**Kick-off: cordless electric corkscrew**

Our retail customers want an electric corkscrew for people with weak or sore wrists. The user stands it on the bottle, presses a control and the cork comes out. A second press drops the cork from the screw. We plan 300,000 a year.

What it must do:
- Take bottle necks up to 35 mm outside, and corks 20 to 24 mm across (once out) and up to 45 mm long.
- Pull usual corks, which need about 200 N, and tight ones, which need 450 N.
- Have a usual cork out within 12 s on new batteries.
- Let the user watch the screw and the cork.
- Need no more than 8 N of thumb force, and stop when the thumb lifts.

Limits:
- No taller than 270 mm, no more than 55 mm across with its controls, and no more than 350 g with batteries.
- Batteries that any supermarket sells. A short circuit in the wiring must not overheat them.
- Used indoors by a sink and wiped with a damp cloth, never immersed. What touches cork or bottle must suit food contact (EU 1935/2004). Radio interference must meet EN 55014-1.
- Factory cost of at most 4.50 euros, without batteries.

We are a small-appliance maker with our own assembly lines, press shop and injection moulding, including two-shot and insert work. Regular suppliers do die casting, turning, extrusion, sintering, cold heading, springs and wire forms, heat treatment, plating, painting, printing, circuit boards, motors and catalogue hardware. Tooling for long runs is normal for us.

Please come back with a layout, the reasons for it, and a verdict on every target above.

## Design

**1. What a cork asks of the drive**

I choose a screw pitch of 11.5 mm and estimate a thread efficiency of 0.55. A tight cork then takes 450 N × 11.5 mm / (2π × 0.55) = 1.5 N m, and a usual one 0.67 N m. The opener sinks 36 mm over the neck, then the cork rises 45 mm. That is 81 / 11.5 = 7.0 turns.

**2. One screw that goes in and lifts out**

The worm turns but never slides. It draws the opener down until a cork holder, resting on the bottle's lip, meets a stop. After that the cork climbs the worm like a nut.
- A worm that is driven in and then hauled up by a carriage needs some 45 mm more height: 240 + 45 = 285 mm, over the limit.
- Air through a needle would need 450 N on an 18.5 mm neck bore, or 1.7 MPa inside a glass bottle.

**3. Fitting the batteries in a hand**

Four AA cells stand in a square inside a 36 mm circle and give 6 V. With chassis and body round them the tube is 45 mm across.
- Four C cells need a 63 mm circle and add about 170 g, which breaks both limits.
- Two pairs of AA cells end to end add 50 mm, for 290 mm.
- A lithium pack with its charger works against the cost aim.

**4. Enough torque from a cheap motor**

A stock 280-size ferrite motor runs free at 14,000 rpm. Three planetary stages of 1 + 50/10 = 6 give 216:1. At an estimated gear efficiency of 0.73, a tight cork takes 1.5 / 216 / 0.73 = 9.5 mN m. The cells let the motor reach about 14 mN m, or 2.2 N m at the worm.
- Two stages (36:1, with an efficiency of about 0.81) would ask about 51 mN m, beyond the motor's 30.
- Four stages would turn the worm at 11 rpm and take about 39 s.

All stages share one acetal ring gear. At stall each output planet loads its axle with 2.2 N m / 7.5 mm / 3 = 98 N, so the output planets and the carriers with their suns are hardened sintered steel. The six faster planets carry about a sixth of that or less and are nylon.

**5. Keeping 450 N off the gears and the hands**

The pull runs from worm to coupling, cross pin, shaft collar, thrust ball bearing, gearbox nose, sleeve roof, stops, holder and bottle lip. The hands hold only torque.
- A plain thrust washer would cost about 450 N × 0.1 × 5.5 mm = 0.25 N m, a sixth of the torque, so I buy an 8 × 14 × 4 ball bearing.
- The nose is glass-filled nylon. Its four legs press on the sleeve with 450 N / 68 mm² = 6.6 MPa.
- The coupling, also glass-filled nylon, is moulded round the worm's top turn. Its 2.5 mm pin presses on it with about 40 MPa at 450 N and 2.2 N m together.
- When the user pushes down to start, the coupling's top bears on the bush, not on the gears.

**6. Gripping the cork, then letting it go**

The holder's four splines stand on a circle that narrows from 18.8 to 18 mm, and bite corks of 20 mm and up. Its lugs run in four channels of the sleeve, so neither cork nor holder can turn. Reversing the worm therefore screws the cork off. A light stainless spring returns the holder. Sleeve and holder are clear polycarbonate: the user sees the work, and acrylic is too brittle for the snaps and the pull.

**7. A rocker that stops the worm**

Each end of the rocker presses one phosphor-bronze leaf from the minus rail to the plus rail; the two ends give opposite directions. Released, both leaves lie on the minus rail and short the motor, which brakes it. No position shorts the cells. Two leaves and two rails serve the cost aim better than a bought reversing switch.

A tight cork draws 9.5 / 4.1 + 0.25 = 2.6 A. The resettable fuse holds 3 A and trips at 5.1 A; a short in the wiring draws about 6 V / 0.85 Ω = 7 A.

**8. A smooth tube over a working chassis**

Two ABS chassis halves carry drive, switch and cells, so everything is wired before the glossy body slides over. A rib in the body takes the torque. The cap turns 26° on a bayonet and carries two cell bridges; removing it opens the circuit.

**9. Making 300,000 a year**

- Body: moulded with two slides and a core from each end, so both bores have draft.
- Chassis halves, rocker, foot ring, bay floor: open-and-shut moulds; openings lie along the pull or on the parting.
- Cap: a slide behind each bayonet lug.
- Sleeve and holder: polished split moulds, ribs and splines along the cores.
- Ring gear: two toothed cores meeting at a waist.
- Nylon planets, acetal pinion and cover, nose: precision moulds.
- Steel gears and carriers, bronze bush: pressed and sintered in one direction.
- Shaft and studs: cold headed; the shaft is cross-drilled.
- Worm: coiled, hardened, pointed and coated with food-grade PTFE lacquer.
- Springs: coiled with closed ends.
- Leaves, rails, bridges: stamped and plated.
- Bought: motor with built-in interference suppression and thermal cut-out, thrust bearing, spring pin, fuse, screws, wire.

**10. Order of assembly**

1. Screw the motor to its cover and press on the pinion.
2. Put bush, bearing, shaft and output carrier in the nose. Add ring, greased planets and carriers, then the motor unit.
3. Press on the coupling with its worm and drive in the pin.
4. Stake the plus rail on the front chassis half, push in the leaves and stake the minus rail over them. Press studs into the bay floor, solder springs and fuse, and wire up.
5. Lay drive and floor in the front half and close the rear half with four screws.
6. Slide on the body, snap in the sleeve and drive four screws through its mouth.
7. Snap in the rocker. Add spring and holder, and snap on the foot ring.
8. Solder two springs to the bridges and stake these in the cap. Load the cells, twist on the cap and run both ways.

**11. Check against the brief**

- Neck 35 mm: met as drawn; about 0.15 mm a side remains between the guide ribs at full stroke, which must cover the sleeve's tolerance.
- Corks 20 to 24 mm across, 45 mm long: met; the top of the holder's bore squeezes a 24 mm cork by 0.5 mm. There is room for about 49 mm; 54 mm corks do not fit.
- Pull 450 N: not shown, as the worm may yield. The torque is enough by calculation on new cells (2.2 against 1.5 N m). Half-used cells give an estimated 1.6 N m, so little is in hand: both efficiencies must be measured, and the worm's pitch cut if they fall short. At 450 N the worm's wire bends under 450 N × 2.9 mm × sin 32° + 1.5 N m × cos 32° = 2.0 N m, or about 1,000 MPa, and 1,500 MPa in a stall, before the coil's tight curve adds to it. Usual 42CrMo4 yields at about 900 MPa, so it needs a harder temper, thicker wire or both. Strength is then to be tested, from the gears to the holder, at the 660 N or so that a stall can pull.
- 12 s: about 9.4 s at 45 rpm, to be tested.
- View of screw and cork: met, but for the cork's top quarter at the end of the pull, which is then inside the tube.
- Thumb force 8 N: estimated 4 N, to be tested.
- Stops on release: by the leaves' return and the brake; to be tested.
- Second press drops the cork: by reversing; to be tested.
- Weak wrists: the hands hold 0.67 N m on a usual cork, 1.5 N m on a tight one; to be tried with such users.
- Height 270 mm: met, 240 mm.
- Across 55 mm: met, about 48 mm with the rocker pressed.
- Mass 350 g: not shown, as the estimate leaves only 6 g; to be weighed, and the chassis walls thinned if it is over: cells 92 + motor 43 + mouldings 144 + all else 65 = 344 g. Between foot ring and seam the sleeve's outside follows its bore and leaves a wall of 1.5 mm. A straight outside would leave up to 2.9 mm, weigh 11 g more and miss the limit at 355 g. The pull doesn't run through this wall, but the strength test must use the thin sleeve all the same.
- Supermarket batteries: met.
- Short circuit: on new cells the fuse trips by its rating; to be tested, with half-used cells too. These may give less than 5.1 A, so their heating must be worked out, and a thermal fuse added beside them if need be.
- Damp cloth: to be tested; there are no seals. If water passes the rocker, the switch needs a membrane.
- Food contact and EN 55014-1: to be tested.
- Cost: not costed, so 4.50 euros isn't shown; this is due before tooling. AA cells, the stock motor, moulded and sintered gears and the stamped switch serve it.

Trade-offs I accept:
- There is no clutch or limit switch. A stall draws 3.6 to 3.8 A on new cells, which the fuse may not cut, and about 2.7 A on half-used ones, which it won't, so the user must let go within seconds. I can't leave that to the user, so the motor is bought with a thermal cut-out. It must open in a stall, on new and half-used cells alike, before anything overheats, yet last through a tight cork's pull. Its rating is to be tested before release, and it adds a little cost.
- The body's wall is 1.3 mm at its snap groove.
- The sleeve's barbs only keep the seam shut; the screws hold it.
- The cap's detents are light.

design.py (build123d, millimetres) builds the pieces and their assembly, and ends with product, the parts list, where each made piece names the folder of its shop programs. Its other words: bodies: what moves as one, the first standing still; joins: how the copies of a body hold; joints: a tree, each at 0 in the pose drawn; holds_by: the pair that keeps a setting, or hand, or load; stops: copies that meet at the end of a range; couples: gears, screws, belts and cables; followers: pushed along until they touch; springs: their two ends; cables: drawn only; order: each copy with the way it comes from, and how far; show: about six seconds of the product at work; planet: wheels on a carrier; limbs: a latch, tab or flap that bends as part of its piece; yearly: how many are made in a year; spec: the ratings, loads, sizes and flows of such a product; turn: leaves its place by turning. Part 1 of 2:

FILE: design.py
"""Cordless electric corkscrew: four AA cells, a reversing rocker, three planetary stages, a worm and a sprung cork holder."""
import math

from build123d import *


# Heights count from the seam between body and sleeve; radii and depths from the axis. The front is -y.
DRAFT, PLAY, WALL = 0.5, 0.2, 1.5
SLOPE = math.tan(math.radians(DRAFT))
UP = (Align.CENTER, Align.CENTER, Align.MIN)

# Body
BODY_R, BODY_L, BODY_WALL = 22.5, 163.5, 1.6
FLAT_TOP, FLAT_LOW, STEP_Z, STEP_H, STEP_ROUND = 21.1, 20.1, 58, 4, 0.6
BORE_TOP, WAIST_Z, KEY_W, KEY_L, KEY_R = 20.6, 57, 1.6, 19, 18.2  # two drafted bores meet at the waist
BARB_Z, BARB_W, BARB = 3, 8, 0.3  # two barbs on the sleeve snap into a groove and keep the seam shut
LOW_BORE = BODY_R - BODY_WALL

# Rocker
ROCKER_Z, ROCKER_L, ROCKER_W, ROCKER_FACE, ROCKER_DISH = 85.5, 44.5, 9.5, 24.3, 0.6
ROCKER_CHAMFER, ARROW_AT, ARROW_SIDE = 1.1, 16.5, 3.2
PIVOT_Y, PIVOT_D, PIVOT_REACH, HOOK_W, RELIEF, SWING = 17.6, 2, 5.5, 4.5, 0.8, 3.7
NUB_X, NUB_AT, NUB_R, NUB_FLAT = 1.2, 11.5, 1.3, 0.9

# Sleeve and foot ring; the mouth takes necks to 35
SLEEVE_R, SLEEVE_L, FOOT_H, MOUTH_R = 22.3, 68, 4, 18
GUIDE_ANGLE, GUIDE_SPAN, GUIDE_W, GUIDE_R, GUIDE_ARC = 64, 4.8, 1.2, 17.9, 24
SLEEVE_BORE, LIP_R, BEAD, FOOT_FLOOR = 20, 21, 0.35, 1.5
ROOF_Z, ROOF_T, STOP_T, FIXING_R, FIXING_ANGLE, FINDER_H = 22, 2.5, 1.9, 11.5, 45, 7
SEAM = FOOT_H + SLEEVE_L
MOUTH_Z = FOOT_FLOOR - SEAM

# Cork holder, for corks of 20 to 24, and return spring
HOLDER_L, HOLDER_R, FLANGE_R, FLANGE_T, SPRING_D, SPRING_WIRE = 39, 13.4, 16.4, 2, 31.5, 0.8
CORK_R, SPLINE_R, SPLINE_ANGLE, SPLINE_LEAD, SPIGOT_H, STROKE = 12.1, 9.4, 26, 3.6, 2, 36
SEAT_R, SEAT_H, SKIRT_H = 16.8, 2.3, 1.2  # a cone, which reaches down into the foot ring, centres the bottle's lip
SPRING_L = ROOF_Z - MOUTH_Z - HOLDER_L
STOP_Z = MOUTH_Z + HOLDER_L + SPIGOT_H + STROKE

# Worm; its top turn is moulded into the coupling
WORM_WIRE, WORM_R, WORM_PITCH, WORM_L, WORM_ANGLE = 2.7, 2.9, 11.5, 93.5, 90
POINT_AT, POINT_ANGLE = 89, 45  # the point's bevel starts so far down the helix
WORM_Z, ANCHOR, EASE = 23, 180, 20  # degrees of the level top coil, which can't screw out, and of its blend into the helix

# Gearbox: 6 to 1 a stage and 216 to 1 in all, packed with 2 g of synthetic grease (NLGI 2, food grade, safe on plastics)
# The worm runs free at 65 rpm and stalls at 2.2 N m on new alkaline cells, 1.6 on half-used ones; a pull of 450 N takes 1.5
MODULE, SUN, PLANET, RING, SHIFT, BACKLASH, STAGES = 0.5, 10, 20, 50, 0.2, 0.12, 3  # the suns' profile is shifted out, the others' in
GEAR_Z, STAGE_H, GEAR_W, CARRIER_T, CARRIER_R, AXLE_D, AXLE_L, OUTPUT_BORE = 45.5, 7, 4.7, 2.1, 10.5, 4, 4.3, 4.15
NOSE_R, CASE_R, COVER_T, PLUG_H, PINION_W, PINION_GAP, GATE_AT, GATE_WELL = 14.6, 14.8, 3.2, 2, 4.5, 0.2, 3.2, 0.4
TAB_W, TAB_T, TAB_REACH = 12, 4, 19.3
RATIO, ORBIT = 1 + RING / SUN, MODULE * (SUN + PLANET) / 2
RING_TIP, RING_ROOT, RING_ANGLE = MODULE * (RING / 2 - 0.7 - SHIFT), MODULE * (RING / 2 + 1.2 - SHIFT), 180 / RING
NOSE_Z, RING_L, RING_WAIST = GEAR_Z - PLUG_H, STAGES * STAGE_H + 2 * PLUG_H, 11

# Output shaft, thrust ball bearing F8-14M (8 x 14 x 4), bush and coupling
SHAFT_D, SHAFT_PLAY, SHAFT_L, SHAFT_ANGLE, COLLAR_D, COLLAR_T, HEX_AF = 8, 0.05, 18, -20, 13, 2, 7
RACE_D, RACE_H, RACE_T = 14, 4, 1.2
BUSH_D, BUSH_L, BUSH_FLANGE_D, BUSH_FLANGE_T = 11, 5.5, 14, 1.5
COUPLING_Z, COUPLING_R, HUB_R, PIN_Z, PIN_D = 16.5, 6, 7, 28.5, 2.5
COLLAR_Z = GEAR_Z - COLLAR_T
RACE_Z, SHAFT_END = COLLAR_Z - RACE_H, COLLAR_Z - SHAFT_L
BUSH_Z = RACE_Z - BUSH_L - BUSH_FLANGE_T

# Motor of the 280 size, two M2 holes
MOTOR_R, MOTOR_L, MOTOR_BOSS, MOTOR_HOLES, MOTOR_SHAFT, MOTOR_FLAT, MOTOR_TAG = 12.1, 30.5, 6.4, 17, 2, 0.5, 9
COVER_Z = GEAR_Z + STAGES * STAGE_H
MOTOR_Z = COVER_Z + COVER_T

# Chassis and cap; the rim stands off the body by the scatter of four mouldings, so that the sleeve's screws bear on the nose alone
RIM_R, RIM_H, RIM_GAP, RIM_CHAMFER, CAP_R, CAP_T, CAP_GAP, CAP_ROUND = 21.3, 1.3, 0.4, 0.8, 20.3, 2.4, 0.3, 1.7
CHASSIS_Z, CHASSIS_R, BAND_Z, CRADLE_AT, BOSS_AT, BOSS_LOW, BOSS_FLOOR = 26.5, 19.5, 156, 5.5, 15.9, 32, 2.5
FRONT_Y, DECK_Y, DECK_T, DECK_LOW, DECK_HIGH = 16.4, 13.6, 1.3, 70.8, 105.3
LUG_W, LUG_T, LUG_R, LEG_R, LUG_DROP, CAP_TURN = 6, 1.6, 19.1, 16.4, 3.4, 26  # bayonet
DETENT_L, DETENT_T, DETENT_H, DETENT_FOOT, SLIT = 10, 1.7, 0.7, 1.2, 1  # a bump on a springy arm clicks up behind each lug
GRIP_R, GRIP_BAR, GRIP_DEPTH = 13, 6, 1.1  # two finger wells leave a bar to turn the cap by
BAY_R, RIM_Z = CHASSIS_R - WALL, BODY_L + RIM_GAP
CAP_Z = RIM_Z + RIM_H + CAP_GAP
SLOT_Z = CAP_Z - LUG_DROP - LUG_T - CAP_GAP
BOSSES = [(x, z) for z in (BOSS_LOW, ROCKER_Z) for x in (-BOSS_AT, BOSS_AT)]

# Cell bay, for IEC LR6 (AA) cells 49.5 to 50.5 long and 14.5 across at most; a coil spring meets each minus end inside its flat of 7
CELL_D, CELL_L, CELL_AT, FLOOR_T, FLOOR_TAB = 14.3, 50.3, 7.5, 2.5, 6
STUD_D, STUD_L, STUD_HEAD_D, STUD_HEAD_T, CUP_D, CUP_H = 3, 4.5, 7.4, 0.6, 5.9, 0.4
COIL_D, COIL_WIRE, COIL_L = 5.6, 0.5, 4.2
FUSE_L, FUSE_W, FUSE_T, FUSE_PITCH, FUSE_WIRE, FUSE_NECK, FUSE_BEND = 11, 7.1, 3, 5.1, 0.8, 2, 1  # radial PTC of the RGEF300 size
BRIDGE_T, BRIDGE_W, BRIDGE_L, BRIDGE_HOLES = 0.3, 7, 22, [(-1.8, 0), (1.8, 0)]
BRIDGE_OUTLINE = [(x * BRIDGE_L / 2, y * BRIDGE_W / 2) for x, y in ((-1, -1), (1, -1), (1, 1), (-1, 1))]
FLOOR_Z = CAP_Z - BRIDGE_T - CELL_L - COIL_L - STUD_HEAD_T
CELLS = [(CELL_AT, CELL_AT), (-CELL_AT, CELL_AT), (-CELL_AT, -CELL_AT), (CELL_AT, -CELL_AT)]

# Reversing switch on the deck behind the rocker. Each leaf carries one motor lead. At rest both press on the minus rail,
# which shorts and so brakes the motor; a nub presses one leaf down on the plus rail, which ends the rocker's swing.
# A leaf's leg stands in a slot, between the deck's edge and a bar further in, so that its 2 N of preload hang on no staked head
DECK = Plane((0, -DECK_Y, ROCKER_Z), x_dir=(1, 0, 0), z_dir=(0, -1, 0))
LEAF_T, LEAF_W, LEAF_L, LEAF_BEND, LEAF_ANGLE, LEG_X, LEG_L, BAR_AT, BAR_T = 0.4, 6, 22, 0.8, 2.4, -12.6, 8.6, 3.4, 2
RAIL_T, RAIL_W, RAIL_LOW, RAIL_HIGH, MINUS_AT, RAIL_TAG, DIMPLE_D, DIMPLE_H = 0.5, 3.6, -14, 19.5, 8.6, 17.8, 1, 0.3
POST_D, POST_HOLE, HEAD_D, HEAD_H, CORNER, TAG_HOLE, TAG_EDGE = 1.5, 1.6, 2.5, 0.5, 0.5, 1.3, 1.8
RAIL_HOLES, CONTACTS = [(0, -6), (0, 6)], [(0, -NUB_AT), (0, NUB_AT)]
RAIL_OUTLINE = [(-RAIL_W / 2, RAIL_LOW), (RAIL_W / 2, RAIL_LOW), (RAIL_W / 2, RAIL_HIGH), (-RAIL_W / 2, RAIL_HIGH)]
LEAF_ROOT, PAD_H, LEAF_SLOPE = LEG_X + LEAF_BEND, RAIL_T + DIMPLE_H, math.tan(math.radians(LEAF_ANGLE))
LEAF_BOW = 0.2  # under its preload a leaf bows up to its nub by so much; it is drawn straight
NUB_LIFT = PAD_H + LEAF_T + (NUB_X + NUB_FLAT - LEAF_ROOT) * LEAF_SLOPE + LEAF_BOW
MINUS_LIFT = PAD_H + LEAF_T + (MINUS_AT + DIMPLE_D / 2 - LEAF_ROOT) * LEAF_SLOPE + DIMPLE_H


def toothed(count, root, tip, shift, thinner):
    """A spur gear's outline with 20 degree involute flanks; one tooth lies on +x."""
    pressure, pitch = math.radians(20), MODULE * count / 2
    base, thickness = pitch * math.cos(pressure), MODULE * (math.pi / 2 + 2 * shift * math.tan(pressure)) - thinner

    def flank(r):
        roll = math.acos(min(base / r, 1))
        half = thickness / (2 * pitch) + math.tan(pressure) - pressure - math.tan(roll) + roll
        return r * math.cos(half), r * math.sin(half)

    with BuildSketch() as tooth:
        with BuildLine():
            side = ThreePointArc(flank(max(root, base)), flank(pitch), flank(tip))
            Polyline(side @ 1, ((side @ 1).X, 0), (0, 0), side @ 0)
        make_face()
        mirror(about=Plane.XZ)
    with BuildSketch() as gear:
        Circle(root)
        with PolarLocations(0, count):
            add(tooth.sketch)
    return gear.sketch


def spur(count, shift):
    return toothed(count, MODULE * (count / 2 - 1.25 + shift), MODULE * (count / 2 + 0.9 + shift), shift, BACKLASH / 2)


def ring_bore(z, tight=0):
    """The room inside the ring gear's teeth at that height; a plug's section is tighter on their tips."""
    wider = 1.1 * SLOPE * abs(z - RING_WAIST)
    return toothed(RING, RING_TIP + wider + tight, RING_ROOT + wider - 2 * tight, -SHIFT, 2 * (tight - wider))


def plug(end):
    """A toothed spigot with a lead-in: pressed into that end of the ring gear, it centres it and takes its torque."""
    with BuildPart() as part:
        extrude(ring_bore(end, 0.03), PLUG_H)
        with BuildSketch(Plane.XZ):
            Polygon((RING_TIP - 0.3, PLUG_H), (CASE_R, PLUG_H), (CASE_R, 0.2), align=None)
        revolve(axis=Axis.Z, mode=Mode.SUBTRACT)
    return part.part


def barb(base, crest):
    """The section of the sleeve's barbs and of their groove: a flank of 45 degrees below, a lead-in above."""
    return [(base, BARB_Z - (crest - base)), (crest, BARB_Z), (crest, BARB_Z + 0.5), (base, BARB_Z + 2)]


def post(height, staked):
    """A post through a strip that ends at that height: with its head, or as moulded."""
    with BuildPart() as part:
        Cylinder(POST_D / 2, height + (0 if staked else HEAD_H * (HEAD_D / POST_D) ** 2), align=UP)
        if staked:
            with Locations((0, 0, height)):
                Cylinder(HEAD_D / 2, HEAD_H, align=UP)
    return part.part


def body_bore():
    with BuildPart() as bore:
        with BuildSketch(Plane.XZ):
            Polygon((0, 0), (LOW_BORE, 0), *barb(LOW_BORE - SLOPE * BARB_Z, LOW_BORE + BARB), (LOW_BORE - SLOPE * (WAIST_Z - 5), WAIST_Z - 5),
                    (BORE_TOP - SLOPE * (BODY_L - WAIST_Z), WAIST_Z), (BORE_TOP, BODY_L), (0, BODY_L), align=None)
        revolve(axis=Axis.Z)
        with BuildSketch(Plane.YZ):
            Polygon((BODY_WALL - FLAT_TOP, BODY_L), (-BODY_R, BODY_L), (-LOW_BORE, WAIST_Z - STEP_H), (BODY_WALL - FLAT_LOW, WAIST_Z), align=None)
        extrude(amount=BODY_R, both=True, mode=Mode.SUBTRACT)
    return bore.part


def make_body():
    with BuildPart() as body:
        Cylinder(BODY_R, BODY_L, align=UP)
        with BuildSketch(Plane.YZ):  # the flat and the sloped step that ends it
            outside = FLAT_LOW - 2 * BODY_R
            Polygon((-FLAT_TOP, BODY_L), (outside, BODY_L), (outside, STEP_Z - 2 * STEP_H), (-FLAT_LOW, STEP_Z), align=None)
        extrude(amount=BODY_R, both=True, mode=Mode.SUBTRACT)
        fillet(body.edges().filter_by(GeomType.ELLIPSE).filter_by(lambda e: e.center().Z < STEP_Z), STEP_ROUND)
        fillet(body.edges().group_by(Axis.Z)[-1], 0.7)
        chamfer(body.edges().group_by(Axis.Z)[0], 0.2)
        add(body_bore(), mode=Mode.SUBTRACT)
        with BuildSketch(Plane.XY.offset(WAIST_Z)):  # key rib
            with Locations((0, KEY_R + 1.5)):
                Rectangle(KEY_W, 3)
        extrude(amount=-KEY_L, taper=DRAFT)
        with BuildSketch(DECK):
            RectangleRounded(ROCKER_W + 0.5, ROCKER_L + 0.8, 1.2)
        extrude(amount=BODY_R, mode=Mode.SUBTRACT)
    return body.part


def skirt_relief():
    """Lets the rocker swing 5 degrees, so that the contacts always close before it meets the chassis"""
    with BuildPart() as relief:
        with BuildSketch(Plane.YZ):
            Polygon((2 * PIVOT_D, 0), (ROCKER_L / 2 + 2, 0), (ROCKER_L / 2 + 1, RELIEF), (ROCKER_L / 2 - 1, RELIEF), align=None)
            mirror(about=Plane.YZ)
        extrude(amount=ROCKER_W, both=True)
    return relief.part


def make_rocker():
    height, wall = ROCKER_FACE - PIVOT_Y, 1.1
    with BuildPart() as rocker:
        with BuildSketch():
            RectangleRounded(ROCKER_W, ROCKER_L, ROCKER_CHAMFER + 0.3)
        extrude(amount=height + 1, taper=1.5)
        with BuildSketch(Plane.YZ):  # dished face
            with BuildLine():
                dish = ThreePointArc((-ROCKER_L / 2, height), (0, height - ROCKER_DISH), (ROCKER_L / 2, height))
                Polyline(dish @ 1, (ROCKER_L / 2, height + 2), (-ROCKER_L / 2, height + 2), dish @ 0)
            make_face()
        extrude(amount=ROCKER_W, both=True, mode=Mode.SUBTRACT)
        chamfer(rocker.faces().sort_by(Axis.Z)[-1].edges(), ROCKER_CHAMFER)
        with BuildSketch(Plane.XY.offset(height - ROCKER_DISH)):
            with PolarLocations(ARROW_AT, 2, start_angle=90):
                RegularPolygon(ARROW_SIDE / math.sqrt(3), 3)
        extrude(amount=1, mode=Mode.SUBTRACT)
        with BuildSketch():
            Rectangle(ROCKER_W - 2 * wall, ROCKER_L - 2 * wall)
        extrude(amount=height - ROCKER_DISH - WALL, taper=1.5, mode=Mode.SUBTRACT)
        add(skirt_relief(), mode=Mode.SUBTRACT)
        with BuildSketch(Plane.XY.offset(height - ROCKER_DISH - WALL)):  # nubs that press the leaves
            with Locations((NUB_X, -NUB_AT), (NUB_X, NUB_AT)):
                Circle(NUB_R)
        extrude(amount=-(ROCKER_FACE - ROCKER_DISH - WALL - DECK_Y - NUB_LIFT), taper=1)
        fillet(rocker.edges().group_by(Axis.Z)[0], 0.3)
        with BuildPart():  # pivot pins: round with a lead-in below, wide and square above to hook behind the window
            pin, root = PIVOT_D / 2, ROCKER_W / 2 - wall
            Cylinder(pin, 2 * PIVOT_REACH, rotation=(0, 90, 0))
            Box(2 * PIVOT_REACH, HOOK_W, pin, align=UP)
            with BuildSketch(Plane.XZ):
                Polygon((root, -pin), (PIVOT_REACH - 0.9, -pin), (PIVOT_REACH, 0.2), (PIVOT_REACH, pin), (root, pin), align=None)
                mirror(about=Plane.YZ)
            extrude(amount=HOOK_W, both=True, mode=Mode.INTERSECT)
    return rocker.part


def guide_floor(rise):
    """How far the floor of a channel lies from the axis, at that height over the mouth."""
    return (SLEEVE_BORE - SLOPE * rise) * math.cos(math.radians(GUIDE_ARC / 2))


def make_sleeve():
    top, spigot, holes = ROOF_Z + ROOF_T, LOW_BORE - 0.15, FIXING_ANGLE - GUIDE_ANGLE
    waist = [(SLEEVE_BORE + WALL - SLOPE * (z - MOUTH_Z), z) for z in (5 - SLEEVE_L, -5)]  # follows the bore, which keeps the wall thin and even
    with BuildPart() as sleeve:
        with BuildSketch(Plane.XZ):
            Polygon((0, MOUTH_Z), (LIP_R, MOUTH_Z), (LIP_R + BEAD, MOUTH_Z + 0.7), (LIP_R + BEAD, MOUTH_Z + 1), (LIP_R, MOUTH_Z + 1.2),
                    (LIP_R, -SLEEVE_L), (SLEEVE_R, -SLEEVE_L), (SLEEVE_R, 2 - SLEEVE_L), *waist, (SLEEVE_R, -2), (SLEEVE_R, 0),
                    (spigot, 0), (spigot - SLOPE * top, top), (0, top), align=None)
        revolve(axis=Axis.Z)
        with BuildPart():
            with BuildSketch(Plane.XZ):
                Polygon(*barb(spigot - 0.1, LOW_BORE + BARB), align=None)
            revolve(axis=Axis.Z)
            Box(BARB_W, 2 * BODY_R, top, mode=Mode.INTERSECT)
        with BuildSketch(Plane.XY.offset(top)):  # a lug finds the chassis' key slot and lines up the screw holes
            with PolarLocations(KEY_R, 1, start_angle=90 - GUIDE_ANGLE):
                Rectangle(2.8, KEY_W)
        extrude(amount=FINDER_H, taper=1)
        for rise in (0, ROOF_Z - MOUTH_Z):  # the bore with four channels, each two ribs on a narrow flat
            with BuildSketch(Plane.XY.offset(MOUTH_Z + rise)):
                Circle(SLEEVE_BORE - SLOPE * rise)
                Rectangle(2 * guide_floor(rise), 2 * guide_floor(rise), mode=Mode.INTERSECT)
                with PolarLocations(GUIDE_R - SLOPE * rise, 4), GridLocations(0, GUIDE_SPAN, 1, 2):
                    Rectangle(3, GUIDE_W + 2 * SLOPE * rise, align=(Align.MIN, Align.CENTER), mode=Mode.SUBTRACT)
        loft(ruled=True, mode=Mode.SUBTRACT)
        with BuildSketch(Plane.XY.offset(ROOF_Z)):  # four stops for the holder, which also centre the spring
            RegularPolygon(CORK_R + PLAY + STOP_T, 12, major_radius=False, rotation=holes + 45)
            RegularPolygon(CORK_R + PLAY, 12, major_radius=False, rotation=holes + 45, mode=Mode.SUBTRACT)
            with PolarLocations(0, 2, start_angle=holes, angular_range=180):
                Rectangle(2 * SLEEVE_R, 9, mode=Mode.SUBTRACT)
        extrude(amount=STOP_Z - ROOF_Z, taper=0.7)
        with Locations((0, 0, top)):
            Hole(HUB_R + 0.5, ROOF_T)
            with PolarLocations(FIXING_R, 4, start_angle=holes):
                Hole(1.55, ROOF_T)
    return sleeve.part


def make_foot_ring():
    with BuildPart() as ring:
        with BuildSketch(Plane.XZ):
            bore = LIP_R + 0.05
            Polygon((MOUTH_R + 0.4, 0), (SLEEVE_R, 0), (SLEEVE_R, FOOT_H), (bore + PLAY, FOOT_H), (bore, FOOT_H - 0.5), (bore, FOOT_FLOOR + 1.2),
                    (bore + BEAD, FOOT_FLOOR + 1), (bore + BEAD, FOOT_FLOOR), (MOUTH_R, FOOT_FLOOR), (MOUTH_R, 0.4), align=None)
        revolve(axis=Axis.Z)
        fillet(ring.edges().group_by(Axis.Z)[0].sort_by(SortBy.LENGTH)[-1], 1)
    return ring.part


def make_cork_holder():
    top, skirt = HOLDER_L + SPIGOT_H, SEAT_R + 0.5
    with BuildPart() as holder:
        with BuildSketch(Plane.XZ) as section:
            Polygon((SEAT_R, -SKIRT_H), (skirt, -SKIRT_H), (skirt, 0.7 - SKIRT_H), (FLANGE_R, 0.3), (FLANGE_R, FLANGE_T),
                    (HOLDER_R, FLANGE_T + 1.3), (HOLDER_R, HOLDER_L - FLANGE_T - 0.5),
                    (FLANGE_R, HOLDER_L - FLANGE_T), (FLANGE_R, HOLDER_L), (HOLDER_R + 1, HOLDER_L), (HOLDER_R + 0.8, top),
                    (CORK_R - SLOPE * top, top), (CORK_R, SEAT_H), align=None)
            fillet(section.vertices().filter_by(lambda v: abs(v.X - HOLDER_R) < 0.01), 0.8)
        revolve(axis=Axis.Z)
        for z, rise in ((0, FLANGE_T + STROKE), (HOLDER_L - FLANGE_T, HOLDER_L + STROKE)):  # lugs, sized to the channels where they stop
            reach = guide_floor(rise) - PLAY
            with BuildSketch(Plane.XY.offset(z)):
                with PolarLocations(FLANGE_R - 1, 4):
                    Rectangle(reach - FLANGE_R + 1, GUIDE_SPAN - GUIDE_W - 2 * SLOPE * rise - PLAY, align=(Align.MIN, Align.CENTER))
            extrude(amount=FLANGE_T)
        with BuildPart(mode=Mode.PRIVATE) as spline:  # bites the cork's side
            for z, edge, half in ((SEAT_H, CORK_R + 0.1, 0.1), (SPLINE_LEAD, SPLINE_R, 1.2), (top, SPLINE_R - 0.4, 1.6)):
                with BuildSketch(Plane.XY.offset(z)):
                    Polygon((edge, 0), (CORK_R + 0.3, -half), (CORK_R + 0.3, half), align=None)
            loft(ruled=True)
        with PolarLocations(0, 4, start_angle=SPLINE_ANGLE):
            add(spline.part)
    return holder.part


def coil(outer, wire, length):
    with BuildPart() as spring:
        Cylinder(outer / 2, length, align=UP)
        Cylinder(outer / 2 - wire, length, align=UP, mode=Mode.SUBTRACT)
    return spring.part


def make_return_spring():
    return coil(SPRING_D, SPRING_WIRE, SPRING_L)

def make_worm():
    drop, outside = WORM_PITCH * EASE / 360, WORM_R + WORM_WIRE / 2
    anchor = CenterArc((0, 0), WORM_R, ANCHOR, EASE - ANCHOR)
    helix = Helix(WORM_PITCH, WORM_L - drop, WORM_R).rotate(Axis.X, 180).moved(Location((0, 0, -drop), (0, 0, -EASE)))
    blend = Spline(anchor @ 1, helix @ 0, tangents=(anchor % 1, helix % 0))
    with BuildPart() as worm:
        for path in (anchor, blend, helix):
            with BuildSketch(Plane(path @ 0, z_dir=path % 0)):
                Circle(WORM_WIRE / 2)
            sweep(path=path, is_frenet=path is helix)
        with BuildSketch(Plane.XZ.shift_origin((0, 0, -POINT_AT))):  # ground point
            rise = math.tan(math.radians(POINT_ANGLE))
            Polygon((1, -(outside - 1) * rise), (outside + 1, rise), (outside + 1, -10), (1, -10), align=None)
        revolve(axis=Axis.Z, mode=Mode.SUBTRACT)
    return worm.part

def worm_in_coupling():
    return Location((0, 0, WORM_Z - COUPLING_Z), (0, 0, WORM_ANGLE - SHAFT_ANGLE)) * make_worm()


def make_output_shaft():
    with BuildPart() as shaft:
        Cylinder(COLLAR_D / 2, COLLAR_T, align=UP)
        with BuildSketch(Plane.XY.offset(COLLAR_T)):
            RegularPolygon((HEX_AF - 0.1) / 2, 6, major_radius=False)
        extrude(amount=CARRIER_T)
        with Locations((0, 0, -SHAFT_L)):
            Cylinder((SHAFT_D - SHAFT_PLAY) / 2, SHAFT_L, align=UP)
        chamfer(shaft.edges().group_by(Axis.Z)[0], 0.3)
        with Locations((0, 0, PIN_Z - COLLAR_Z)):
            Cylinder(PIN_D / 2, SHAFT_D, rotation=(90, 0, 0), mode=Mode.SUBTRACT)
    return shaft.part


def make_coupling():
    """Moulded over the worm's top turn. Its top bears on the bush when the worm is pushed up, which keeps that thrust off the gears."""
    top, floor, socket = BUSH_Z - PLAY - COUPLING_Z, SHAFT_END - COUPLING_Z, (SHAFT_D - SHAFT_PLAY - 0.04) / 2
    with BuildPart() as coupling:
        with BuildSketch(Plane.XZ):
            Polygon((0, 0), (COUPLING_R - 0.5, 0), (COUPLING_R, 0.5), (COUPLING_R, floor - 2), (HUB_R, floor), (HUB_R, top), (socket + 0.4, top),
                    (socket, top - 0.4), (socket, floor), (1.25, floor), (1.15, WALL), (0, WALL), align=None)
        revolve(axis=Axis.Z)
        with Locations((0, 0, PIN_Z - COUPLING_Z)):
            Cylinder(PIN_D / 2, 2 * HUB_R, rotation=(90, 0, 0), mode=Mode.SUBTRACT)
        add(worm_in_coupling(), mode=Mode.SUBTRACT)
    return coupling.part


def make_bush():
    with BuildPart() as bush:
        Cylinder(BUSH_FLANGE_D / 2, BUSH_FLANGE_T, align=UP)
        Cylinder((BUSH_D + 0.1) / 2, BUSH_FLANGE_T + BUSH_L - PLAY, align=UP)
        Hole(SHAFT_D / 2)
    return bush.part


def make_gearbox_nose():
    floor, legs = RACE_Z - NOSE_Z, ROOF_Z + ROOF_T - NOSE_Z
    bore, seat, cup, end = BUSH_D / 2, RACE_D / 2 + 0.05, CARRIER_R + 0.4, floor - BUSH_L
    with BuildPart() as nose:
        add(plug(0), rotation=(0, 0, RING_ANGLE))
        Hole(cup)
        with BuildSketch(Plane.XZ):
            Polygon((bore, floor), (seat, floor), (seat, floor + 1), (seat + 1.2, floor + 1), (seat + 1.3, floor), (cup - 0.1, floor), (cup, 0),
                    (NOSE_R, 0), (NOSE_R - 0.1, floor - 2.8), (bore + 2.1, floor - 2.8), (bore + 2, end), (bore + 0.3, end), (bore, end + 0.6), align=None)
        revolve(axis=Axis.Z)
        with BuildSketch():  # tabs that key the gearbox in the chassis
            Rectangle(2 * TAB_REACH, TAB_W)
            Circle(TAB_REACH, mode=Mode.INTERSECT)
            Circle(NOSE_R - 1, mode=Mode.SUBTRACT)
        extrude(amount=-TAB_T, taper=DRAFT)
        with Locations((0, 0, legs)), PolarLocations(FIXING_R, 4, start_angle=FIXING_ANGLE):  # legs for the sleeve's screws
            Cone(2.8, 2.95, floor - legs - 0.5, align=UP)
            Cone(1.22, 1.08, floor - legs - 3, align=UP, mode=Mode.SUBTRACT)
    return nose.part


def make_ring_gear():
    """One housing for all three stages. Its teeth have draft both ways from a waist between the two slow ones, which also gives them their backlash."""
    with BuildPart() as ring:
        Cone(CASE_R - 0.3, CASE_R, RING_L, align=UP)
        for z in (0, RING_WAIST, RING_L):
            with BuildSketch(Plane.XY.offset(z)):
                add(ring_bore(z))
        loft(ruled=True, mode=Mode.SUBTRACT)
    return ring.part


def make_gearbox_cover():
    with BuildPart() as cover:
        with Locations((0, 0, PLUG_H)):
            Cylinder(NOSE_R, COVER_T - PLUG_H, align=UP)
            add(plug(RING_L), rotation=(180, 0, RING_ANGLE))
        Hole((MOTOR_BOSS + 0.1) / 2)
        with GridLocations(MOTOR_HOLES, 0, 2, 1):
            Hole(1.1)
            Cylinder(2.2, COVER_T - 1.4, align=UP, mode=Mode.SUBTRACT)
    return cover.part


def make_planet():
    with BuildPart() as planet:
        extrude(spur(PLANET, -SHIFT), GEAR_W)
        Hole((AXLE_D + PLAY) / 2)
        with Locations((GATE_AT, 0, GEAR_W)):  # a well sinks the gate's stub below the running face
            Hole(0.7, GATE_WELL)
    return planet.part


def make_output_planet():
    with BuildPart() as planet:
        extrude(spur(PLANET, -SHIFT), GEAR_W)
        Hole(OUTPUT_BORE / 2)
    return planet.part


def carrier_plate():
    with BuildPart() as plate:
        Cylinder(CARRIER_R, CARRIER_T, align=UP)
        with PolarLocations(ORBIT, 3):
            Cylinder(AXLE_D / 2, CARRIER_T + AXLE_L, align=UP)
        chamfer(plate.edges().group_by(Axis.Z)[-1], 0.2)
    return plate.part


def make_carrier():
    with BuildPart() as carrier:
        add(carrier_plate())
        extrude(spur(SUN, SHIFT), -GEAR_W)
    return carrier.part


def make_output_carrier():
    with BuildPart() as carrier:
        add(carrier_plate())
        with BuildSketch():
            RegularPolygon(HEX_AF / 2, 6, major_radius=False, rotation=SHAFT_ANGLE)
        extrude(amount=CARRIER_T, mode=Mode.SUBTRACT)
    return carrier.part


def make_pinion():
    with BuildPart() as pinion:
        extrude(spur(SUN, SHIFT), PINION_W)
        with BuildSketch():  # D bore: the flat drives, and the pinion is captive between carrier and cover
            Circle((MOTOR_SHAFT - 0.02) / 2)
            split(bisect_by=Plane.YZ.offset(MOTOR_FLAT), keep=Keep.BOTTOM)
        extrude(amount=PINION_W, mode=Mode.SUBTRACT)
    return pinion.part


def chassis_skin():
    band, face, rim = BORE_TOP - PLAY, FLAT_TOP - BODY_WALL - 0.25, RIM_Z + RIM_H
    with BuildPart() as skin:
        with BuildSketch(Plane.XZ):
            Polygon((0, CHASSIS_Z), (CHASSIS_R, CHASSIS_Z), (CHASSIS_R, BAND_Z - 3), (band, BAND_Z), (band, RIM_Z), (RIM_R, RIM_Z),
                    (RIM_R, rim - RIM_CHAMFER), (RIM_R - RIM_CHAMFER, rim), (0, rim), align=None)
        revolve(axis=Axis.Z)
        with BuildSketch(Plane.YZ):  # flat front with the switch deck sunk in it
            Polygon((-BODY_R, CHASSIS_Z), (-FRONT_Y, CHASSIS_Z), (-FRONT_Y, DECK_LOW - 0.1), (-DECK_Y, DECK_LOW), (-DECK_Y, DECK_HIGH),
                    (-FRONT_Y, DECK_HIGH + 1), (-FRONT_Y, BAND_Z - 3), (-face, BAND_Z), (-face, RIM_Z), (-FLAT_TOP, RIM_Z), (-FLAT_TOP, rim),
                    (-BODY_R, rim), align=None)
            for z, way in ((CHASSIS_Z, 1), (rim, -1)):  # draft on both ends
                for y in (-BODY_R, BODY_R):
                    Polygon((0, z), (y, z), (y, z + way * 1.2 * SLOPE * BODY_R), align=None)
        extrude(amount=BODY_R, both=True, mode=Mode.SUBTRACT)
    return skin.part


def chassis_half(side):
    """What both halves share."""
    inward = Plane.XZ if side > 0 else Plane.XZ.rotated((0, 0, 180))
    front, deck, lug_top = WALL - FRONT_Y, DECK_T - DECK_Y, CAP_Z - LUG_DROP
    with BuildPart() as room:
        Cylinder(BAY_R, CAP_Z, align=UP)
        with BuildSketch(Plane.YZ):
            Polygon((-BODY_R, 0), (front, 0), (front, MOTOR_Z + 0.1), (deck, MOTOR_Z + 0.1), (deck, DECK_HIGH + DECK_T),
                    (front, DECK_HIGH + DECK_T + 1), (front, BAND_Z - 2.5), (-BODY_R, BAND_Z + 5.5), align=None)
        extrude(amount=BODY_R, both=True, mode=Mode.SUBTRACT)
        with BuildSketch(inward.offset(-10.5)):  # ribs that cradle the drive, and one between the cells
            with Locations((-CRADLE_AT, GEAR_Z + 2), (CRADLE_AT, GEAR_Z + 2)):
                Rectangle(1, MOTOR_Z + MOTOR_L - GEAR_Z - 4, align=(Align.CENTER, Align.MIN))
            with Locations((0, FLOOR_Z + 1)):
                Rectangle(1, BAND_Z - FLOOR_Z - 4, align=(Align.CENTER, Align.MIN))
        extrude(amount=-BAY_R, taper=-1, mode=Mode.SUBTRACT)
        with BuildSketch(inward):  # screw bosses
            with Locations(*BOSSES):
                Circle(3.4 if side > 0 else 2.4)
        extrude(amount=-BAY_R, taper=-DRAFT, mode=Mode.SUBTRACT)
        with Locations((0, 0, NOSE_Z)):
            Cylinder(CASE_R + 0.1, MOTOR_Z + 0.1 - NOSE_Z, align=UP)
            Cylinder(MOTOR_R + 0.1, MOTOR_Z + MOTOR_L - NOSE_Z, align=UP)
    with BuildPart() as half:
        add(chassis_skin())
        add(room.part, mode=Mode.SUBTRACT)
        split(bisect_by=inward, keep=Keep.BOTTOM)
        for z, width, thickness in ((NOSE_Z, TAB_W, TAB_T), (FLOOR_Z, FLOOR_TAB, FLOOR_T)):  # notches for the tabs of gearbox and bay floor
            with Locations((0, 0, z - thickness)):
                Box(2 * BODY_R, width + 0.1, thickness + 0.1, align=UP, mode=Mode.SUBTRACT)
        run, gate = LUG_R * math.sin(math.radians(CAP_TURN / 2)) + LUG_W / 2, -0.8
        with BuildSketch(inward):  # bayonet slot with a ramp to its roof, its way in under the rim, and the detent in its floor
            Polygon((-run - PLAY, SLOT_Z), (run, SLOT_Z), (run, lug_top), (DETENT_FOOT, lug_top), (gate, lug_top + 0.6),
                    (gate, RIM_Z), (-run - PLAY, RIM_Z), align=None)
            with Locations((DETENT_L, SLOT_Z - DETENT_T / 2)):
                Rectangle(DETENT_L + DETENT_FOOT + SLIT, DETENT_T + 2 * SLIT, align=(Align.MAX, Align.CENTER))
                Rectangle(DETENT_L + DETENT_FOOT, DETENT_T, align=(Align.MAX, Align.CENTER), mode=Mode.SUBTRACT)
            with Locations((0, SLOT_Z)):
                Trapezoid(2 * DETENT_FOOT, DETENT_H, 35, 45, align=(Align.CENTER, Align.MIN), mode=Mode.SUBTRACT)
        extrude(amount=-BODY_R, mode=Mode.SUBTRACT)
        with BuildSketch(Plane.XY.offset(RIM_Z).rotated((0, 0, 90 - 90 * side))):
            Polygon((gate, 0), (gate, BODY_R), (-run - PLAY, BODY_R), (-run - PLAY, 0), align=None)
            Circle(LUG_R + PLAY, mode=Mode.INTERSECT)
        extrude(amount=RIM_H, mode=Mode.SUBTRACT)
    return half.part


def switch_windows():
    """Openings in the deck: one for each leaf's leg, down to its bar, and one behind each rail's solder tag."""
    with BuildPart() as windows:
        with BuildSketch(DECK):
            with Locations((LEG_X, 0)), Locations(*CONTACTS):
                Rectangle(3, LEAF_W + 0.1, align=(Align.MAX, Align.CENTER))
            with Locations((NUB_X, RAIL_TAG), (MINUS_AT, RAIL_TAG)):
                Rectangle(RAIL_W + 1, 3.6)
        extrude(amount=-BAR_AT)
    return windows.part


def make_front_chassis(staked=True):
    with BuildPart() as front:
        add(chassis_half(-1))
        add(switch_windows(), mode=Mode.SUBTRACT)
        with BuildSketch(DECK.offset(-BAR_AT)):  # bars behind the leaves' legs
            with Locations((LEG_X - LEAF_T, 0)), Locations(*CONTACTS):
                Rectangle(3.3, LEAF_W + 0.1, align=(Align.MAX, Align.CENTER))
        extrude(amount=-BAR_T)
        with Locations(Plane.XZ), Locations(*BOSSES):
            Cone(0.92, 0.84, 7.7, align=UP, mode=Mode.SUBTRACT)
        with BuildSketch(DECK):  # seats for the rocker's pins
            with GridLocations(ROCKER_W + 0.5, 0, 2, 1):
                Rectangle(2.6, 4.5)
        extrude(amount=PIVOT_Y - DECK_Y - 2 * PLAY, taper=1)
        with Locations(DECK):
            with Locations((0, 0, PIVOT_Y - DECK_Y)):
                Cylinder((PIVOT_D + PLAY) / 2, 2 * PIVOT_REACH + 2, rotation=(0, 90, 0), mode=Mode.SUBTRACT)
            with Locations((LEAF_ROOT + 0.5, 0)), Locations(*CONTACTS):  # pads under the leaves and the minus rail
                Box(1.2, LEAF_W - 1, PAD_H, align=UP)
            with Locations((MINUS_AT, 0)), Locations(*RAIL_HOLES):
                Box(RAIL_W - 1, 3.6, MINUS_LIFT, align=UP)
            for x, lift in ((NUB_X, 0), (MINUS_AT, MINUS_LIFT)):
                with Locations((x, 0)), Locations(*RAIL_HOLES):
                    add(post(lift + RAIL_T, staked))
    return front.part


def screw_wells():
    with BuildPart() as wells:
        with BuildSketch(Plane.XZ.offset(-BOSS_FLOOR)):
            with Locations(*BOSSES):
                Circle(2.25)
        extrude(amount=-BAY_R, taper=-DRAFT)
    return wells.part


def make_rear_chassis():
    with BuildPart() as rear:
        add(chassis_half(1))
        add(screw_wells(), mode=Mode.SUBTRACT)
        with Locations(Plane.XZ), Locations(*BOSSES):
            Hole(1.2, BOSS_FLOOR)
        with Locations((0, CHASSIS_R, 0)):  # slot for the body's key
            Box(KEY_W + PLAY, 5, WAIST_Z + 0.5, align=UP, mode=Mode.SUBTRACT)
        with Locations((0, CHASSIS_R, FLOOR_Z - FLOOR_T)):
            Box(FLOOR_TAB + 0.1, 5, FLOOR_T + 0.1, align=UP, mode=Mode.SUBTRACT)
    return rear.part


def make_bay_floor():
    with BuildPart() as floor:
        with BuildSketch():
            Circle(BAY_R - PLAY)
            Rectangle(2 * BODY_R, FLOOR_TAB)
            Rectangle(FLOOR_TAB, 2 * BODY_R)
            Circle(TAB_REACH, mode=Mode.INTERSECT)
            split(bisect_by=Plane.XZ.offset(FRONT_Y - WALL - PLAY), keep=Keep.BOTTOM)
            with Locations(*CELLS):
                Circle((STUD_D - 0.03) / 2, mode=Mode.SUBTRACT)
        extrude(amount=-FLOOR_T)
    return floor.part


def stud_profile():
    """The cup in the head takes a cell's plus pip, or a spring's end coil and its solder."""
    rim = STUD_HEAD_T + CUP_H
    return [(0, -STUD_L), (STUD_D / 2 - 0.3, -STUD_L), (STUD_D / 2, 0.5 - STUD_L), (STUD_D / 2, 0), (STUD_HEAD_D / 2, 0), (STUD_HEAD_D / 2, rim),
            (CUP_D / 2 + 0.1, rim), (CUP_D / 2, STUD_HEAD_T), (0, STUD_HEAD_T)]


def make_stud():
    with BuildPart() as stud:
        with BuildSketch(Plane.XZ):
            Polygon(*stud_profile(), align=None)
        revolve(axis=Axis.Z)
    return stud.part


def make_cell_spring():
    return coil(COIL_D, COIL_WIRE, COIL_L)


def make_cap(staked=True):
    with BuildPart() as cap:
        Cylinder(CAP_R, CAP_T, align=UP)
        fillet(cap.edges().group_by(Axis.Z)[-1], CAP_ROUND)
        with BuildSketch(Plane.XY.offset(CAP_T)) as wells:
            Circle(GRIP_R)
            Rectangle(GRIP_BAR, 2 * GRIP_R, mode=Mode.SUBTRACT)
            fillet(wells.vertices(), 2)
        extrude(amount=-GRIP_DEPTH, taper=10, mode=Mode.SUBTRACT)
        with BuildSketch():  # neck that centres the cap
            Circle(BAY_R - PLAY)
            Circle(BAY_R - PLAY - 1, mode=Mode.SUBTRACT)
        extrude(amount=-1)
        with BuildPart():  # bayonet legs
            leg, low = BAY_R - PLAY, -LUG_DROP - LUG_T
            with BuildSketch(Plane.XZ):
                Polygon((LEG_R - 0.1, 0), (LEG_R, low), (LUG_R, low), (LUG_R, -LUG_DROP), (leg, -LUG_DROP), (leg, 0), align=None)
            revolve(axis=Axis.Z)
            with BuildSketch():
                Rectangle(LUG_W, 2 * CAP_R)
            extrude(amount=low, taper=DRAFT, mode=Mode.INTERSECT)
        with PolarLocations(0, 2, start_angle=CAP_TURN / 2), Locations((0, CELL_AT)), Locations(*BRIDGE_HOLES):
            add(post(BRIDGE_T, staked), rotation=(180, 0, 0))
    return cap.part


def contact_blank(outline, holes):
    with BuildSketch() as blank:
        Polygon(*outline, align=None)
        fillet(blank.vertices(), CORNER)
        with Locations(*holes):
            Circle(POST_HOLE / 2, mode=Mode.SUBTRACT)
    return blank.sketch


def make_bridge():
    with BuildPart() as bridge:
        extrude(contact_blank(BRIDGE_OUTLINE, BRIDGE_HOLES), BRIDGE_T)
    return bridge.part


def make_switch_leaf():
    """The origin lies on the inner face, where the leg meets the bend; the leg's end is the solder tag."""
    with BuildPart() as leaf:
        with BuildLine() as side:
            leg = Line((-LEAF_T / 2, -LEG_L), (-LEAF_T / 2, 0))
            knee = JernArc(leg @ 1, leg % 1, LEAF_BEND + LEAF_T / 2, LEAF_ANGLE - 90)
            PolarLine(knee @ 1, LEAF_L, direction=knee % 1)
        with BuildSketch(Plane.XY.offset(-LEG_L)):
            Rectangle(LEAF_T, LEAF_W, align=(Align.MAX, Align.CENTER))
        sweep(path=Plane.XZ * side.wire())
        fillet(leaf.edges().filter_by(lambda e: abs(e.length - LEAF_T) < 1e-3 and e.center().length > LEG_L), CORNER)
        with Locations(Location((0, 0, TAG_EDGE - LEG_L), (0, 90, 0))):
            Hole(TAG_HOLE / 2, LEAF_T)
    return leaf.part


def make_switch_rail():
    with BuildPart() as rail:
        extrude(contact_blank(RAIL_OUTLINE, RAIL_HOLES), RAIL_T)
        with Locations((0, RAIL_TAG)):
            Hole(TAG_HOLE / 2)
        for z, mode in ((RAIL_T, Mode.ADD), (0, Mode.SUBTRACT)):  # embossed contact pips
            with Locations((0, 0, z)), Locations(*CONTACTS):
                Cone(DIMPLE_D / 2 + DIMPLE_H, DIMPLE_D / 2, DIMPLE_H, align=UP, mode=mode)
    return rail.part


# Bought parts
def make_motor():
    with BuildPart() as motor:
        Cylinder(MOTOR_R, MOTOR_L, align=UP)
        chamfer(motor.edges().filter_by(GeomType.CIRCLE), 0.5)
        with Locations((0, 0, -1.6)):
            Cylinder(MOTOR_BOSS / 2, MOTOR_L + 3.2, align=UP)
            Cylinder(MOTOR_SHAFT / 2 + 0.02, MOTOR_L, align=UP, mode=Mode.SUBTRACT)
        with GridLocations(MOTOR_HOLES, 0, 2, 1):
            Cylinder(1, 3.5, align=UP, mode=Mode.SUBTRACT)
        with Locations((0, -MOTOR_TAG, MOTOR_L), (0, MOTOR_TAG, MOTOR_L)):
            Box(0.4, 2, 3, align=UP)
    return motor.part


def make_motor_shaft():
    end = COVER_T + STAGE_H - CARRIER_T - PINION_GAP
    with BuildPart() as shaft:
        with Locations((0, 0, -end)):
            Cylinder(MOTOR_SHAFT / 2, end + MOTOR_L - 1.7, align=UP)
            with Locations((MOTOR_FLAT + 1, 0)):
                Box(2, 2, PINION_W, align=UP, mode=Mode.SUBTRACT)
    return shaft.part


def make_cell():
    with BuildPart() as cell:
        Cylinder(CELL_D / 2, CELL_L - 1.2, align=UP)
        chamfer(cell.edges().filter_by(GeomType.CIRCLE), 0.4)
        Cylinder(2.55, CELL_L, align=UP)
    return cell.part


def make_fuse():
    """It lies flat under the bay floor; its leads are bent apart and link the two middle cells' studs."""
    with BuildPart() as fuse:
        with BuildLine() as lead:
            FilletPolyline((0, CELL_AT + STUD_D / 2), (0, FUSE_PITCH / 2), (FUSE_NECK + FUSE_L / 2, FUSE_PITCH / 2), radius=FUSE_BEND)
        with BuildSketch(Plane(lead.line @ 0, z_dir=lead.line % 0)):
            Circle(FUSE_WIRE / 2)
        sweep(path=lead.line)
        mirror(about=Plane.XZ)
        with Locations((FUSE_NECK + FUSE_L / 2, 0)):
            Box(FUSE_L, FUSE_W, FUSE_T)
    return fuse.part


def pan_screw(d, length, head_d, head_h, point):
    with BuildPart() as screw:
        with BuildSketch(Plane.XZ):
            Polygon((0, -length), (d / 2 - 0.5 * point, -length), (d / 2, point - length), (d / 2, 0), (head_d / 2, 0), (head_d / 2, head_h / 2),
                    (head_d / 3, head_h), (0, head_h), align=None)
        revolve(axis=Axis.Z)
        with Locations((0, 0, head_h)), PolarLocations(0, 2, angular_range=180):
            Box(head_d / 2, d / 5, head_h, mode=Mode.SUBTRACT)
    return screw.part


def level(z, angle=0):
    return Location((0, 0, SEAM + z), (0, 0, angle))


def at(x, y, z):
    return [x, y, SEAM + z]


ON_DECK = level(0) * DECK.location

STAGE_Z = [GEAR_Z + k * STAGE_H for k in range(STAGES)]
PLANETS = [level(z + CARRIER_T + 0.05, angle) * Location((ORBIT, 0), (180 + angle * SUN) / PLANET) for z in STAGE_Z for angle in (0, 120, 240)]
COILS = [(spot, FLOOR_Z + STUD_HEAD_T) for spot in CELLS[::2]] + [(spot, CAP_Z - BRIDGE_T - COIL_L) for spot in CELLS[1::2]]
FLIP = Rot(180, 0, 0)

if __name__ == "__main__":
    planet, output_planet, carrier = make_planet(), make_output_planet(), make_carrier()
    stud, cell_spring, cell, bridge, leaf, rail = make_stud(), make_cell_spring(), make_cell(), make_bridge(), make_switch_leaf(), make_switch_rail()

    sleeve_screw, chassis_screw, motor_screw = pan_screw(2.9, 13, 5.5, 2.4, 2.3), pan_screw(2.2, 9.5, 4.2, 1.8, 1.8), pan_screw(2, 4, 4, 1.6, 0.3)
    assembly = Compound(children=[
        level(0) * make_body(),  # Body-1
        level(0, GUIDE_ANGLE) * make_sleeve(),  # Sleeve-1
        level(-SEAM) * make_foot_ring(),  # Foot ring-1
        level(MOUTH_Z, GUIDE_ANGLE) * make_cork_holder(),  # Cork holder-1
        level(ROOF_Z - SPRING_L) * make_return_spring(),  # Return spring-1
        level(WORM_Z, WORM_ANGLE) * make_worm(),  # Worm-1
        ON_DECK * Pos(0, 0, PIVOT_Y - DECK_Y) * make_rocker(),  # Rocker-1
        level(CAP_Z, -CAP_TURN / 2) * make_cap(),  # Cap-1
        level(0) * make_front_chassis(),  # Front chassis-1
        level(0) * make_rear_chassis(),  # Rear chassis-1
        level(COLLAR_Z, SHAFT_ANGLE) * make_output_shaft(),  # Output shaft-1
        level(COUPLING_Z, SHAFT_ANGLE) * make_coupling(),  # Coupling-1
        level(PIN_Z, SHAFT_ANGLE) * Rot(90, 0, 0) * Pos(0, 0, -HUB_R) * coil(PIN_D + 0.06, 0.5, 2 * HUB_R),  # Cross pin-1
        level(BUSH_Z) * make_bush(),  # Bush-1
        level(RACE_Z) * coil(RACE_D, (RACE_D - SHAFT_D - PLAY) / 2, RACE_H - RACE_T),  # Thrust bearing-1
        level(COLLAR_Z - RACE_T) * coil(RACE_D - PLAY, (RACE_D - SHAFT_D - PLAY) / 2, RACE_T),  # Thrust washer-1
        level(NOSE_Z) * make_gearbox_nose(),  # Gearbox nose-1
        level(NOSE_Z, RING_ANGLE) * make_ring_gear(),  # Ring gear-1
        *[place * output_planet for place in PLANETS[:3]],  # Output planet
        *[place * planet for place in PLANETS[3:]],  # Planet
        level(GEAR_Z) * make_output_carrier(),  # Output carrier-1
        *[level(z) * carrier for z in STAGE_Z[1:]],  # Carrier
        level(STAGE_Z[-1] + CARRIER_T + PINION_GAP) * make_pinion(),  # Pinion-1
        level(COVER_Z) * make_gearbox_cover(),  # Gearbox cover-1
        level(MOTOR_Z) * make_motor(),  # Motor-1
        level(MOTOR_Z) * make_motor_shaft(),  # Motor shaft-1
        level(FLOOR_Z) * make_bay_floor(),  # Bay floor-1
        *[level(FLOOR_Z) * Pos(*spot) * stud for spot in CELLS],  # Stud
        level(FLOOR_Z - STUD_L - FUSE_WIRE / 2) * Pos(-CELL_AT, 0) * make_fuse(),  # Fuse-1
        *[level(z) * Pos(*spot) * cell_spring for spot, z in COILS],  # Cell spring
        *[level(FLOOR_Z + STUD_HEAD_T + COIL_L) * Pos(*spot) * cell for spot in CELLS[::2]],  # Cell
        *[level(FLOOR_Z + STUD_HEAD_T + CELL_L) * Pos(*spot) * FLIP * cell for spot in CELLS[1::2]],  # Cell
        *[level(CAP_Z, angle) * Pos(0, CELL_AT) * FLIP * bridge for angle in (0, 180)],  # Bridge
        *[ON_DECK * Pos(LEG_X, nub, PAD_H - LEAF_BEND) * leaf for nub in (NUB_AT, -NUB_AT)],  # Switch leaf
        ON_DECK * Pos(NUB_X, 0, 0) * rail,  # Switch rail-1
        ON_DECK * Pos(MINUS_AT, 0, MINUS_LIFT + RAIL_T) * Rot(0, 180, 0) * rail,  # Switch rail-2
        *[level(ROOF_Z, FIXING_ANGLE + 90 * k) * Pos(FIXING_R, 0) * FLIP * sleeve_screw for k in range(4)],  # Sleeve screw
        *[level(z) * Pos(x, BOSS_FLOOR) * Rot(-90, 0, 0) * chassis_screw for x, z in BOSSES],  # Chassis screw
        *[level(MOTOR_Z - 1.4, angle) * Pos(MOTOR_HOLES / 2, 0) * FLIP * motor_screw for angle in (0, 180)],  # Motor screw
    ])


def made(name, material, finish, **more):
    return {name: {"folder": name.lower().replace(" ", "_"), "material": material, "finish": finish, **more}}


def copies(name, first, last):
    return [f"{name}-{k}" for k in range(first, last + 1)]


def put(names, way=(0, 0, 1), travel=30):
    return {"put": [names] if isinstance(names, str) else names, "from": list(way), "travel": travel}


def spin(name, on, spot=(0, 0)):
    """A hinge that turns all round; plus is clockwise from above."""
    return {"name": name, "type": "hinge", "on": on, "moves": name, "at": at(*spot, GEAR_Z), "axis": [0, 0, -1]}


def wire(colour, *points):
    return {"d": 1.1, "finish": f"{colour} plastic", "through": [["frame", at(*p), list(way)] for p, way in points]}


MOTOR = "DC motor 280 size, ferrite, 6 V 12 W, 14000 rpm, 30 mNm stall, with built-in varistor, suppression capacitor and thermal cut-out"
RACE = "thrust ball bearing F8-14M, 8x14x4"
WHEELS = copies("Output planet", 1, 3) + copies("Planet", 1, 6)
CARRIERS, SUNS, DRIVERS = ["worm", "second carrier", "first carrier"], ["Carrier-1", "Carrier-2", "Pinion-1"], ["second carrier", "first carrier", "motor"]
LEAVES = {"upper leaf": "Switch leaf-1", "lower leaf": "Switch leaf-2"}
DETENTS = {"rear detent": ("Rear chassis-1", 1), "front detent": ("Front chassis-1", -1)}
TAIL_Z, TAG_Z, WIRE_Z, LEG_TAG = FLOOR_Z - STUD_L + 0.6, MOTOR_Z + MOTOR_L + 2, ROCKER_Z + RAIL_TAG, LEG_L - TAG_EDGE - DECK_Y
BELOW, FRONT, BEHIND, LEFT, RIGHT = (0, 0, -1), (0, -1, 0), (0, 1, 0), (-1, 0, 0), (1, 0, 0)
PULL = 360 * RATIO**STAGES * STROKE / WORM_PITCH  # degrees of the motor for the holder's stroke

product = {
    "name": "Electric corkscrew",
    "yearly": 300000,
    "pieces": {
        **made("Body", "ABS", "#0b0c10 plastic"), **made("Cap", "ABS", "#0b0c10 plastic", set=True),
        **made("Rocker", "ABS", "#1b1c1e plastic"), **made("Foot ring", "ABS", "#0b0c10 plastic"),
        **made("Front chassis", "ABS", "#0b0c10 plastic", set=True), **made("Rear chassis", "ABS", "#0b0c10 plastic"),
        **made("Sleeve", "PC", "clear"), **made("Cork holder", "PC", "clear"),
        **made("Return spring", "stainless steel 304", "stainless steel"),
        **made("Worm", "alloy steel 42CrMo4", "#22262b paint"),  # the coat is a food-grade PTFE lacquer
        **made("Output shaft", "bolt steel 23MnB4", "steel"), **made("Coupling", "PA6-GF30", "white plastic"),
        **made("Bush", "sintered bronze", "bronze"), **made("Gearbox nose", "PA6-GF30", "#e6dfc3 plastic"),
        **made("Ring gear", "acetal (POM)", "white plastic"), **made("Gearbox cover", "acetal (POM)", "white plastic"),
        **made("Planet", "PA6", "#e6dfc3 plastic"), **made("Output planet", "sintered steel", "steel"), **made("Carrier", "sintered steel", "steel"),
        **made("Output carrier", "sintered steel", "steel"), **made("Pinion", "acetal (POM)", "white plastic"),
        **made("Bay floor", "PA6-GF30", "black plastic"), **made("Stud", "brass C260", "nickel"),
        **made("Cell spring", "spring steel", "nickel"), **made("Bridge", "steel DC01", "nickel"),
        **made("Switch leaf", "phosphor bronze", "silver", flexible=True), **made("Switch rail", "brass C260", "silver"),
        "Motor": {"bought": MOTOR, "finish": "zinc steel", "material": "steel", "grams": 42,
                  "threads": [{"male": False, "d": 2, "pitch": 0.4, "from": [x, 0, 0], "to": [x, 0, 3.5]} for x in (-MOTOR_HOLES / 2, MOTOR_HOLES / 2)]},
        "Motor shaft": {"bought": MOTOR, "finish": "steel", "material": "steel", "grams": 1},
        "Cell": {"bought": "CELL AA"},
        "Fuse": {"bought": "resettable PTC fuse RGEF300, radial leads, 16 V, holds 3 A, trips at 5.1 A",
                 "finish": "#d9a520 plastic", "material": "copper", "grams": 0.5},  # epoxy-coated polymer on tinned copper leads
        "Cross pin": {"bought": "spring pin ISO 8752 2.5x14", "finish": "blackened steel", "material": "spring steel", "grams": 0.3},
        "Thrust bearing": {"bought": RACE, "finish": "steel", "material": "bearing steel 100Cr6", "grams": 1.3},
        "Thrust washer": {"bought": RACE, "finish": "steel", "material": "bearing steel 100Cr6", "grams": 0.9},
        "Sleeve screw": {"bought": "TAPPING 2.9x13"}, "Chassis screw": {"bought": "TAPPING 2.2x9.5"},
        "Motor screw": {"bought": "ISO7045 M2x4"},  # with a thread-locking patch
    },
    "bodies": {
        "frame": ["Body-1"], "holder": ["Cork holder-1"], "rocker": ["Rocker-1"], "cap": ["Cap-1", "Bridge-1", "Bridge-2", "Cell spring-3", "Cell spring-4"],
        "motor": ["Motor shaft-1", "Pinion-1"], "first carrier": ["Carrier-2"], "second carrier": ["Carrier-1"],
        "worm": ["Output carrier-1", "Output shaft-1", "Thrust washer-1", "Coupling-1", "Cross pin-1", "Worm-1"],
        **{f"planet {k + 1}": [name] for k, name in enumerate(WHEELS)},
    },
    "joins": [
        ["Foot ring-1", "Sleeve-1", "snap"], ["Sleeve-1", "Body-1", "snap"], ["Rocker-1", "Body-1", "snap"],
        ["Bush-1", "Gearbox nose-1", "press"], ["Pinion-1", "Motor shaft-1", "press"],
        # The plugs' teeth carry the ring's torque; lengthwise the gear case is shut in between the chassis' notches and its step
        ["Ring gear-1", "Gearbox nose-1", "press"], ["Gearbox cover-1", "Ring gear-1", "press"],
        ["Coupling-1", "Worm-1", "overmould"], ["Coupling-1", "Output shaft-1", "press"],
        ["Cross pin-1", "Output shaft-1", "press"], ["Cross pin-1", "Coupling-1", "press"],
        *[[name, "Bay floor-1", "press"] for name in copies("Stud", 1, 4)], ["Fuse-1", "Stud-2", "solder"], ["Fuse-1", "Stud-3", "solder"],
        *[[name, seat, "solder"] for name, seat in zip(copies("Cell spring", 1, 4), ("Stud-1", "Stud-3", "Bridge-1", "Bridge-2"))],
        *[["Cap-1", name, "stake"] for name in copies("Bridge", 1, 2)], *[["Front chassis-1", name, "stake"] for name in copies("Switch rail", 1, 2)],
    ],
